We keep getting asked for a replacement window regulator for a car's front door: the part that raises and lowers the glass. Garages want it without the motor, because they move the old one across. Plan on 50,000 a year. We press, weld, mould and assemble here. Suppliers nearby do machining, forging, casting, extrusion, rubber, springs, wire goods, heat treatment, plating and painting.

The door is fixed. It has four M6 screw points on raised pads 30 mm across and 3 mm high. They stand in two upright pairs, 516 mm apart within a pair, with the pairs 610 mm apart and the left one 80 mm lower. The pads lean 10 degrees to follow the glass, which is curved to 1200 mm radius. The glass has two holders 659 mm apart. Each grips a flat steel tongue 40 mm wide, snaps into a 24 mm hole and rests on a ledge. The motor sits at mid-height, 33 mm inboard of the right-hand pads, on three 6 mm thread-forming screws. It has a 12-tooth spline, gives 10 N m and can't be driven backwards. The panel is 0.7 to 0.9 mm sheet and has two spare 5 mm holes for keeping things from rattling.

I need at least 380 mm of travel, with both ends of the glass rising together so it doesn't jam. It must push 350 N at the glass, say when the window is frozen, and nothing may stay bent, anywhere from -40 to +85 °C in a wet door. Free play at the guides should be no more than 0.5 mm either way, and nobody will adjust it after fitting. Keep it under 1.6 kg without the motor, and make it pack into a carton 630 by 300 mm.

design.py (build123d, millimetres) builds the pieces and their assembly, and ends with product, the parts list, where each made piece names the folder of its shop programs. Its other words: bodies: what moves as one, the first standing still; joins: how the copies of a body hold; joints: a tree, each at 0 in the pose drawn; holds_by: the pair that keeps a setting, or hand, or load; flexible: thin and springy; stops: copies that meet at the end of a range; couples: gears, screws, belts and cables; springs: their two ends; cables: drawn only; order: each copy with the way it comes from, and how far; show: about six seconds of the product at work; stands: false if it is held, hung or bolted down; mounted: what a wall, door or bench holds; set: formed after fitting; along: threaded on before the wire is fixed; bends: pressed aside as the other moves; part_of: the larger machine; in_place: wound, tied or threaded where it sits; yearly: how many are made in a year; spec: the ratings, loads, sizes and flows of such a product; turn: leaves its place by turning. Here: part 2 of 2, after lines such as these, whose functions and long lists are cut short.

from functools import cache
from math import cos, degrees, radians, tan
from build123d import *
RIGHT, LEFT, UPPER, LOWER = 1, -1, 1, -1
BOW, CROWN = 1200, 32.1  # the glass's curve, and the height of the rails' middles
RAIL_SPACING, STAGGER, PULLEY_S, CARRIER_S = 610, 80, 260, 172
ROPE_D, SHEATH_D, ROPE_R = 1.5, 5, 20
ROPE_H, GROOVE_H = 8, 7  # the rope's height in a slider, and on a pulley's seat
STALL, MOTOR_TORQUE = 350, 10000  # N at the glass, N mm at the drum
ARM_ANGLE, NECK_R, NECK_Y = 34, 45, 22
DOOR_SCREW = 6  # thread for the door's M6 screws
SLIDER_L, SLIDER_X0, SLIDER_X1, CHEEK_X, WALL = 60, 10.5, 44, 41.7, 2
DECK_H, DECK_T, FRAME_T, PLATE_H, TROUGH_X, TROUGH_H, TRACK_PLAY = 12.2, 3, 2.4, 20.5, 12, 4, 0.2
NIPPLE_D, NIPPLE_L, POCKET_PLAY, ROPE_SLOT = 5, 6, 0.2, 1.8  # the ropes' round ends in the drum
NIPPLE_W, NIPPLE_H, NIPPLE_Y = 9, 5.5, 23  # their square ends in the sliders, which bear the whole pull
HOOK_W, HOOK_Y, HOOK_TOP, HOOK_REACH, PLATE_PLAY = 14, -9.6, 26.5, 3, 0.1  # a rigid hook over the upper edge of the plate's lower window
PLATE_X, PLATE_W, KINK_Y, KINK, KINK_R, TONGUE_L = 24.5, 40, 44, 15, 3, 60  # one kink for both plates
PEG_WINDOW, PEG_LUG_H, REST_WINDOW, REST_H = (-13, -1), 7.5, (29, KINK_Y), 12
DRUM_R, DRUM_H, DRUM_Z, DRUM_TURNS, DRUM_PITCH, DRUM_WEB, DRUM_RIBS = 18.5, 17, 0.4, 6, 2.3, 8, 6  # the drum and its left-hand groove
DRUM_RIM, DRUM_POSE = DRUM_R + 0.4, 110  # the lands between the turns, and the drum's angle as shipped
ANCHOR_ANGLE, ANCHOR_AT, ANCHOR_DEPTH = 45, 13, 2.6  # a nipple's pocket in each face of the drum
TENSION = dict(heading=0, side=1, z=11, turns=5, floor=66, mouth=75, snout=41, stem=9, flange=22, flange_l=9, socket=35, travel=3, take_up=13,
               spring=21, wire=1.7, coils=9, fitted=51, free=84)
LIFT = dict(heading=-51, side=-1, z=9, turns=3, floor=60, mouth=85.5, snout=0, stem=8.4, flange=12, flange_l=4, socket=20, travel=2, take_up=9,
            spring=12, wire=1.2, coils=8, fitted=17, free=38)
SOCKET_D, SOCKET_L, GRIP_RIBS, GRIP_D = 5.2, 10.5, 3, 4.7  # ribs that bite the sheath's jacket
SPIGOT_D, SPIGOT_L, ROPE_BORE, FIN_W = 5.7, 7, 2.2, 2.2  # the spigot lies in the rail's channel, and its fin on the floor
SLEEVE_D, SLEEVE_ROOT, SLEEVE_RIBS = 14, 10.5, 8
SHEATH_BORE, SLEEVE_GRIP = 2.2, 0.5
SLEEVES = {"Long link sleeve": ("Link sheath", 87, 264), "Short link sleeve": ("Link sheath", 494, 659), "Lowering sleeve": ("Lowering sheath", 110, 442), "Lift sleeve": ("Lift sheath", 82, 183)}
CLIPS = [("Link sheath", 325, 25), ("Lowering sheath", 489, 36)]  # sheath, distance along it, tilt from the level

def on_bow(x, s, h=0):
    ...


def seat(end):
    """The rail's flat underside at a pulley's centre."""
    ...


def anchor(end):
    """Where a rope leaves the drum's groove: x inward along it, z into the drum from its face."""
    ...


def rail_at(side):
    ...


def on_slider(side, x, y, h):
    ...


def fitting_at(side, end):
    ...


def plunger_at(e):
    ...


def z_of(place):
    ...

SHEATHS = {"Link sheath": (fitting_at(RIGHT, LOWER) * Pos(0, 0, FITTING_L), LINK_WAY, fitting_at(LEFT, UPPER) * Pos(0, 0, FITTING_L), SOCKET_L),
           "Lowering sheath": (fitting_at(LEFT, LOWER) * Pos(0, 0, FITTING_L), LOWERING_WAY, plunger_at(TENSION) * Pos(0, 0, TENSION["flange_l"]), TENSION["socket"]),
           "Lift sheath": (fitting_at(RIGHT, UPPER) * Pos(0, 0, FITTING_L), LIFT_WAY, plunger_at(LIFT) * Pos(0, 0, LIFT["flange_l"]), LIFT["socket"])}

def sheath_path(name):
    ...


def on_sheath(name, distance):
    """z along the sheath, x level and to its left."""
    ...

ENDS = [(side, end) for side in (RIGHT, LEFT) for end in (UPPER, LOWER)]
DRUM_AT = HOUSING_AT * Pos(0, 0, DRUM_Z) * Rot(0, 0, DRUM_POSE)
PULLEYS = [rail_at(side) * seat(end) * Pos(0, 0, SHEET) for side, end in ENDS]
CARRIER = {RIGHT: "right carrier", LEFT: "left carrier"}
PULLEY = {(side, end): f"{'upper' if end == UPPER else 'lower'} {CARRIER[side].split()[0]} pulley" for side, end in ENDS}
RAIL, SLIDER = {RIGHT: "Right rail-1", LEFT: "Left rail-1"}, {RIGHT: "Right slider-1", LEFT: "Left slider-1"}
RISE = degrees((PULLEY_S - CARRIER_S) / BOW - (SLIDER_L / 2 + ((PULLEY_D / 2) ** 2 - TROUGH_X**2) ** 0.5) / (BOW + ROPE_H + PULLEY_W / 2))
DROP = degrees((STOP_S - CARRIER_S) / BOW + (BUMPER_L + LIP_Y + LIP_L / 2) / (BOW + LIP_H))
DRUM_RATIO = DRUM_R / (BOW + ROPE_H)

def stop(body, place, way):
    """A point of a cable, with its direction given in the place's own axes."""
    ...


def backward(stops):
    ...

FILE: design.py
def to_fitting(side, end):
    """A rope from its nipple in the slider, along the rail and round the pulley."""
    stops = [stop(CARRIER[side], on_slider(side, ROPE_R, y, ROPE_H), (0, end, 0)) for y in (end * (NIPPLE_Y - NIPPLE_L / 2), end * SLIDER_L / 2)]
    stops += [stop("frame", rail_at(side) * seat(end) * Pos(0, 0, GROOVE_H) * Rot(0, 0, side * end * k * (180 - ARM_ANGLE) / 3) * Pos(side * ROPE_R, 0), (0, end, 0)) for k in range(4)]
    return stops + [stop("frame", fitting_at(side, end) * Pos(0, 0, -SPIGOT_L), (0, 0, 1))]


def through(name):
    """A rope along its sheath."""
    length = sheath_path(name).length
    count = round(length / 30)
    return [stop("frame", on_sheath(name, length * k / count).location, (0, 0, 1)) for k in range(count + 1)]

def to_drum(e, end):
    """A rope from its plunger onto the drum, and along the groove to its nipple."""
    first, last, start = e["turns"] * 360 + (DRUM_POSE - e["heading"] - 90 * e["side"]) % 360, DRUM_TURNS * 360 * (end == UPPER), (DRUM_H - DRUM_TURNS * DRUM_PITCH) / 2
    count = abs(last - first) // 60
    turns = [first + (last - first) * k / count for k in range(count + 1)]
    return [stop("frame", plunger_at(e) * Pos(0, 0, e["flange_l"] - e["socket"]), (0, 0, -1)),
            *[stop("frame", DRUM_AT * Rot(0, 0, -a) * Pos(DRUM_R, 0, start + DRUM_PITCH * a / 360), (0, -end, 0)) for a in turns],
            stop("drum", DRUM_AT * anchor(end) * Pos(ANCHOR_AT + NIPPLE_L / 2, 0, ANCHOR_DEPTH), (1, 0, 0))]


def run_to(angle):
    """The turns of drum and pulleys that bring the carriers to this angle on the bow."""
    return {"drum": angle / DRUM_RATIO, **{name: side * angle * (BOW + ROPE_H) / ROPE_R for (side, _), name in PULLEY.items()}}


ROPES = [to_fitting(RIGHT, UPPER) + through("Lift sheath") + to_drum(LIFT, LOWER),
         to_fitting(RIGHT, LOWER) + through("Link sheath") + backward(to_fitting(LEFT, UPPER)),
         to_fitting(LEFT, LOWER) + through("Lowering sheath") + to_drum(TENSION, UPPER)]
SLIDE = Plane(on_bow(0, CARRIER_S))
ENTRIES = {"Tension": TENSION, "Lift": LIFT}
CREAM, ACETAL = "#ddd5b0 plastic", "acetal (POM)"
STEEL = "structural steel S355"

product = {
    "name": "Dual-rail cable window regulator",
    "yearly": 50000,
    "part_of": "car door",
    "stands": False,
    "mounted": [*RAIL.values(), "Drum housing-1"],
    "pieces": {
        "Right rail": {"folder": "right_rail", "material": STEEL, "finish": "black paint"},
        "Left rail": {"folder": "left_rail", "material": STEEL, "finish": "black paint"},
        "Pulley": {"folder": "pulley", "material": ACETAL, "finish": "#3cb41e plastic"},
        "Axle": {"folder": "axle", "material": "cold-heading steel C10C", "finish": "zinc steel", "set": True},
        "Right slider": {"folder": "right_slider", "material": ACETAL, "finish": CREAM},
        "Left slider": {"folder": "left_slider", "material": ACETAL, "finish": CREAM},
        "Carrier plate": {"folder": "carrier_plate", "material": STEEL, "finish": "#cd5514 paint"},
        "Plate key": {"folder": "plate_key", "material": ACETAL, "finish": CREAM},
        "Bumper": {"folder": "bumper", "material": "rubber EPDM", "finish": "black rubber"},
        "Nipple": {"folder": "nipple", "material": "zinc", "finish": "zinc"},
        "Slider nipple": {"folder": "slider_nipple", "material": "zinc", "finish": "zinc"},
        "Drum housing": {"folder": "drum_housing", "material": "PA6-GF30", "finish": CREAM},
        "Drum": {"folder": "drum", "material": ACETAL, "finish": "#cfc88a plastic"},
        "Shipping tie": {"bought": "cable tie 2.5 x 140", "material": "PA6", "finish": "#e6e0c4 plastic", "flexible": True},
        "Tension plunger": {"folder": "tension_plunger", "material": "PA6-GF30", "finish": "#c8c896 plastic"},
        "Lift plunger": {"folder": "lift_plunger", "material": "PA6-GF30", "finish": "#b9371e plastic"},
        "Tension spring": {"folder": "tension_spring", "material": "spring steel", "finish": "zinc steel"},
        "Lift spring": {"folder": "lift_spring", "material": "spring steel", "finish": "yellow zinc steel"},
        "End fitting": {"folder": "end_fitting", "material": "PA6-GF30", "finish": CREAM},
        **{name: {"bought": f"lined Bowden sheath {SHEATH_D} x {SHEATH_BORE}, {sheath_path(name).length + SOCKET_L + depth:.0f} long", "finish": "black plastic", "grams": round(0.06 * sheath_path(name).length), "flexible": True}
           for name, (*_, depth) in SHEATHS.items()},
        **{name: {"bought": f"ribbed EPDM sleeving {SHEATH_D - SLEEVE_GRIP} x {SLEEVE_D}, {end - start} long", "material": "rubber EPDM", "finish": "black rubber"} for name, (_, start, end) in SLEEVES.items()},
        "Sheath clip": {"folder": "sheath_clip", "material": "PA6", "finish": "black plastic"},
    },
    # The ropes' pull keeps the nipples against the ends of their pockets.
    "bodies": {
        "frame": [],
        "drum": ["Drum-1", "Nipple-1", "Nipple-2"],
        **{CARRIER[side]: [SLIDER[side], f"Carrier plate-{k}", f"Plate key-{k}", f"Slider nipple-{2 * k - 1}", f"Slider nipple-{2 * k}"] for k, side in enumerate(CARRIER, 1)},
        **{PULLEY[at]: [f"Pulley-{k}"] for k, at in enumerate(ENDS, 1)},
        **{f"{name.lower()} plunger": [f"{name} plunger-1"] for name in ENTRIES},
    },
    "joins": [
        *[[f"{piece}-{k}", RAIL[side], how] for k, (side, _) in enumerate(ENDS, 1) for piece, how in (("Axle", "stake"), ("End fitting", "snap"))],
        # Each plate lies under its slider's hook, and the key's snap locks it there.
        *[[f"{piece}-{k}", other, "snap"] for k, side in enumerate(CARRIER, 1) for piece, other in (("Plate key", f"Carrier plate-{k}"), ("Bumper", RAIL[side]))],
        # Ribs grip each sheath for handling; in use the rope's pull holds it home.
        *[[f"{name}-1", f"End fitting-{k}", "press"] for name, k in (("Lift sheath", 1), ("Link sheath", 2), ("Link sheath", 3), ("Lowering sheath", 4))],
        *[[f"{name}-1", f"{sheath}-1", "press"] for name, (sheath, *_) in SLEEVES.items()],
        # A clip can still be slid along its sheath to its hole in the door
        *[[f"Sheath clip-{k}", f"{sheath}-1", "snap"] for k, (sheath, *_) in enumerate(CLIPS, 1)],
        ["Shipping tie-1", "Drum housing-1", "tie"],
    ],
    "joints": [
        # The motor's worm, which is sold apart, holds the drum and so the glass.
        {"name": "drum", "type": "hinge", "on": "frame", "moves": "drum", "at": list(DRUM_AT.position), "axis": [0, 0, 1], "range": [DROP / DRUM_RATIO, RISE / DRUM_RATIO]},
        # Each carrier slides on its bowed track; there is no pin at the bow's centre
        *[{"name": name, "type": "hinge", "on": "frame", "moves": name, "at": list((rail_at(side) * Pos(0, 0, -BOW)).position), "axis": [-1, 0, 0], "range": [DROP, RISE]} for side, name in CARRIER.items()],
        *[{"name": PULLEY[at], "type": "hinge", "on": "frame", "moves": PULLEY[at], "at": list(place.position), "axis": list(z_of(place))} for at, place in zip(ENDS, PULLEYS)],
        # The rope's pull holds each plunger against its spring, and ends its run outward.
        *[{"name": f"{name.lower()} plunger", "type": "slide", "on": "frame", "moves": f"{name.lower()} plunger", "at": list(plunger_at(e).position), "axis": list(z_of(plunger_at(e))), "range": [-e["travel"], e["take_up"]], "holds_by": "load"} for name, e in ENTRIES.items()],
    ],
    "couples": [
        {"follows": "right carrier", "drive": "drum", "ratio": DRUM_RATIO, "cable": True},
        {"follows": "left carrier", "drive": "right carrier", "ratio": 1, "cable": True},
    ],
    "stops": [
        # In the door the glass seats in its seal before the sliders reach the upper pulleys
        *[{"joint": CARRIER[side], "at": at, "between": pair} for k, side in enumerate(CARRIER, 1) for at, pair in ((DROP, [SLIDER[side], f"Bumper-{k}"]), (RISE, [SLIDER[side], f"Pulley-{2 * k - 1}"]))],
        *[{"joint": f"{name.lower()} plunger", "at": -e["travel"], "between": [f"{name} plunger-1", "Drum housing-1"]} for name, e in ENTRIES.items()],
    ],
    # Each drive sheath's end moves with its plunger, and the sheath flexes behind it
    "bends": [["Lowering sheath-1", "Tension plunger-1"], ["Lift sheath-1", "Lift plunger-1"]],
    "springs": [{"copy": f"{name} spring-1", "from": ["frame", list((plunger_at(e) * Pos(0, 0, -e["fitted"])).position)], "to": [f"{name.lower()} plunger", list(plunger_at(e).position)]} for name, e in ENTRIES.items()],
    # On the drum one rope winds on as the other pays off, and a long free run lies on the rail's greased floor
    "cables": [{"d": ROPE_D, "finish": "zinc steel", "through": rope} for rope in ROPES],
    # The ropes come with sheaths, sleeves, fittings, plungers and springs threaded on, and their nipples cast on
    "order": [
        {"put": list(RAIL.values())},
        {"put": ["Bumper-1", "Bumper-2"], "path": [[0, 10, 0], [0, 0, -25]]},
        *[{"put": [SLIDER[side]], "turn": {"at": list((rail_at(side) * Pos(0, 0, -BOW)).position), "axis": [-1, 0, 0], "angle": 8}, "from": [0, 0, 1], "travel": 30} for side in CARRIER],
        *[{"put": [f"{piece}-{k}"], "from": list(z_of(place)), "travel": 30} for k, place in enumerate(PULLEYS, 1) for piece in ("Pulley", "Axle")],
        {"group": "drum", "steps": [{"put": ["Drum-1"]}, {"put": ["Nipple-1"], "from": [0, 0, 1], "travel": 15}, {"put": ["Nipple-2"], "from": [0, 0, -1], "travel": 15}]},
        {"group": "drive", "steps": [
            {"put": ["Drum housing-1"]},
            {"put": ["@drum"], "from": [0, 0, -1], "travel": 30},
            *[{"put": [f"{name} {piece}-1"], "from": list(z_of(plunger_at(e))), "travel": 80} for name, e in ENTRIES.items() for piece in ("spring", "plunger")],
            {"put": ["Shipping tie-1"], "in_place": "tied"}]},
        {"put": ["@drive"], "from": [-1, 0, 0], "travel": 60},
        *[{"put": [f"End fitting-{k}"], "from": list(z_of(fitting_at(*at))), "travel": 25} for k, at in enumerate(ENDS, 1)],
        *[{"put": [f"{name}-1"], "in_place": "threaded"} for name in SHEATHS],
        *[{"put": [f"{name}-1"], "along": f"{sheath}-1"} for name, (sheath, *_) in SLEEVES.items()],
        *[{"put": [f"Sheath clip-{k}"], "from": list(Plane(on_sheath(sheath, at).location * Rot(0, 0, tilt)).x_dir), "travel": 15} for k, (sheath, at, tilt) in enumerate(CLIPS, 1)],
        {"put": [f"Slider nipple-{k}" for k in range(1, 5)], "from": list(SLIDE.z_dir), "travel": 25},
        {"put": ["Carrier plate-1", "Carrier plate-2"], "path": [list(SLIDE.y_dir * (HOOK_REACH + PLATE_PLAY)), list(SLIDE.z_dir * 25)]},
        {"put": ["Plate key-1", "Plate key-2"], "from": list(SLIDE.z_dir), "travel": 25},
    ],
    "spec": {"grams": 1450, "celsius": [-40, 85], "use": "vehicle, wet",
             "mates": [[f"Axle-{k}", f"M{DOOR_SCREW}"] for k in range(1, 5)],
             "loads": [{"on": f"Carrier plate-{k}", "newtons": STALL / 2, "way": list(-SLIDE.y_dir), "at": list(on_slider(side, PLATE_X, REST_WINDOW[0], PLATE_H + REST_H / 2).position)} for k, side in enumerate(CARRIER, 1)],
             "work": [{"drive": "drum", "by": "motor", "out": "right carrier", "travel": RISE - DROP, "newtons": STALL * (BOW + PLATE_H), "rated": MOTOR_TORQUE}]},
    "show": [{"move": {"tension plunger": -TENSION["travel"], "lift plunger": TENSION["travel"]}, "seconds": 0.3}, {"move": run_to(DROP), "seconds": 2.6},
             {"move": {"tension plunger": LIFT["travel"], "lift plunger": -LIFT["travel"]}, "seconds": 0.3}, {"move": run_to(0), "seconds": 2.6},
             {"move": {"tension plunger": 0, "lift plunger": 0}, "seconds": 0.3}],
}
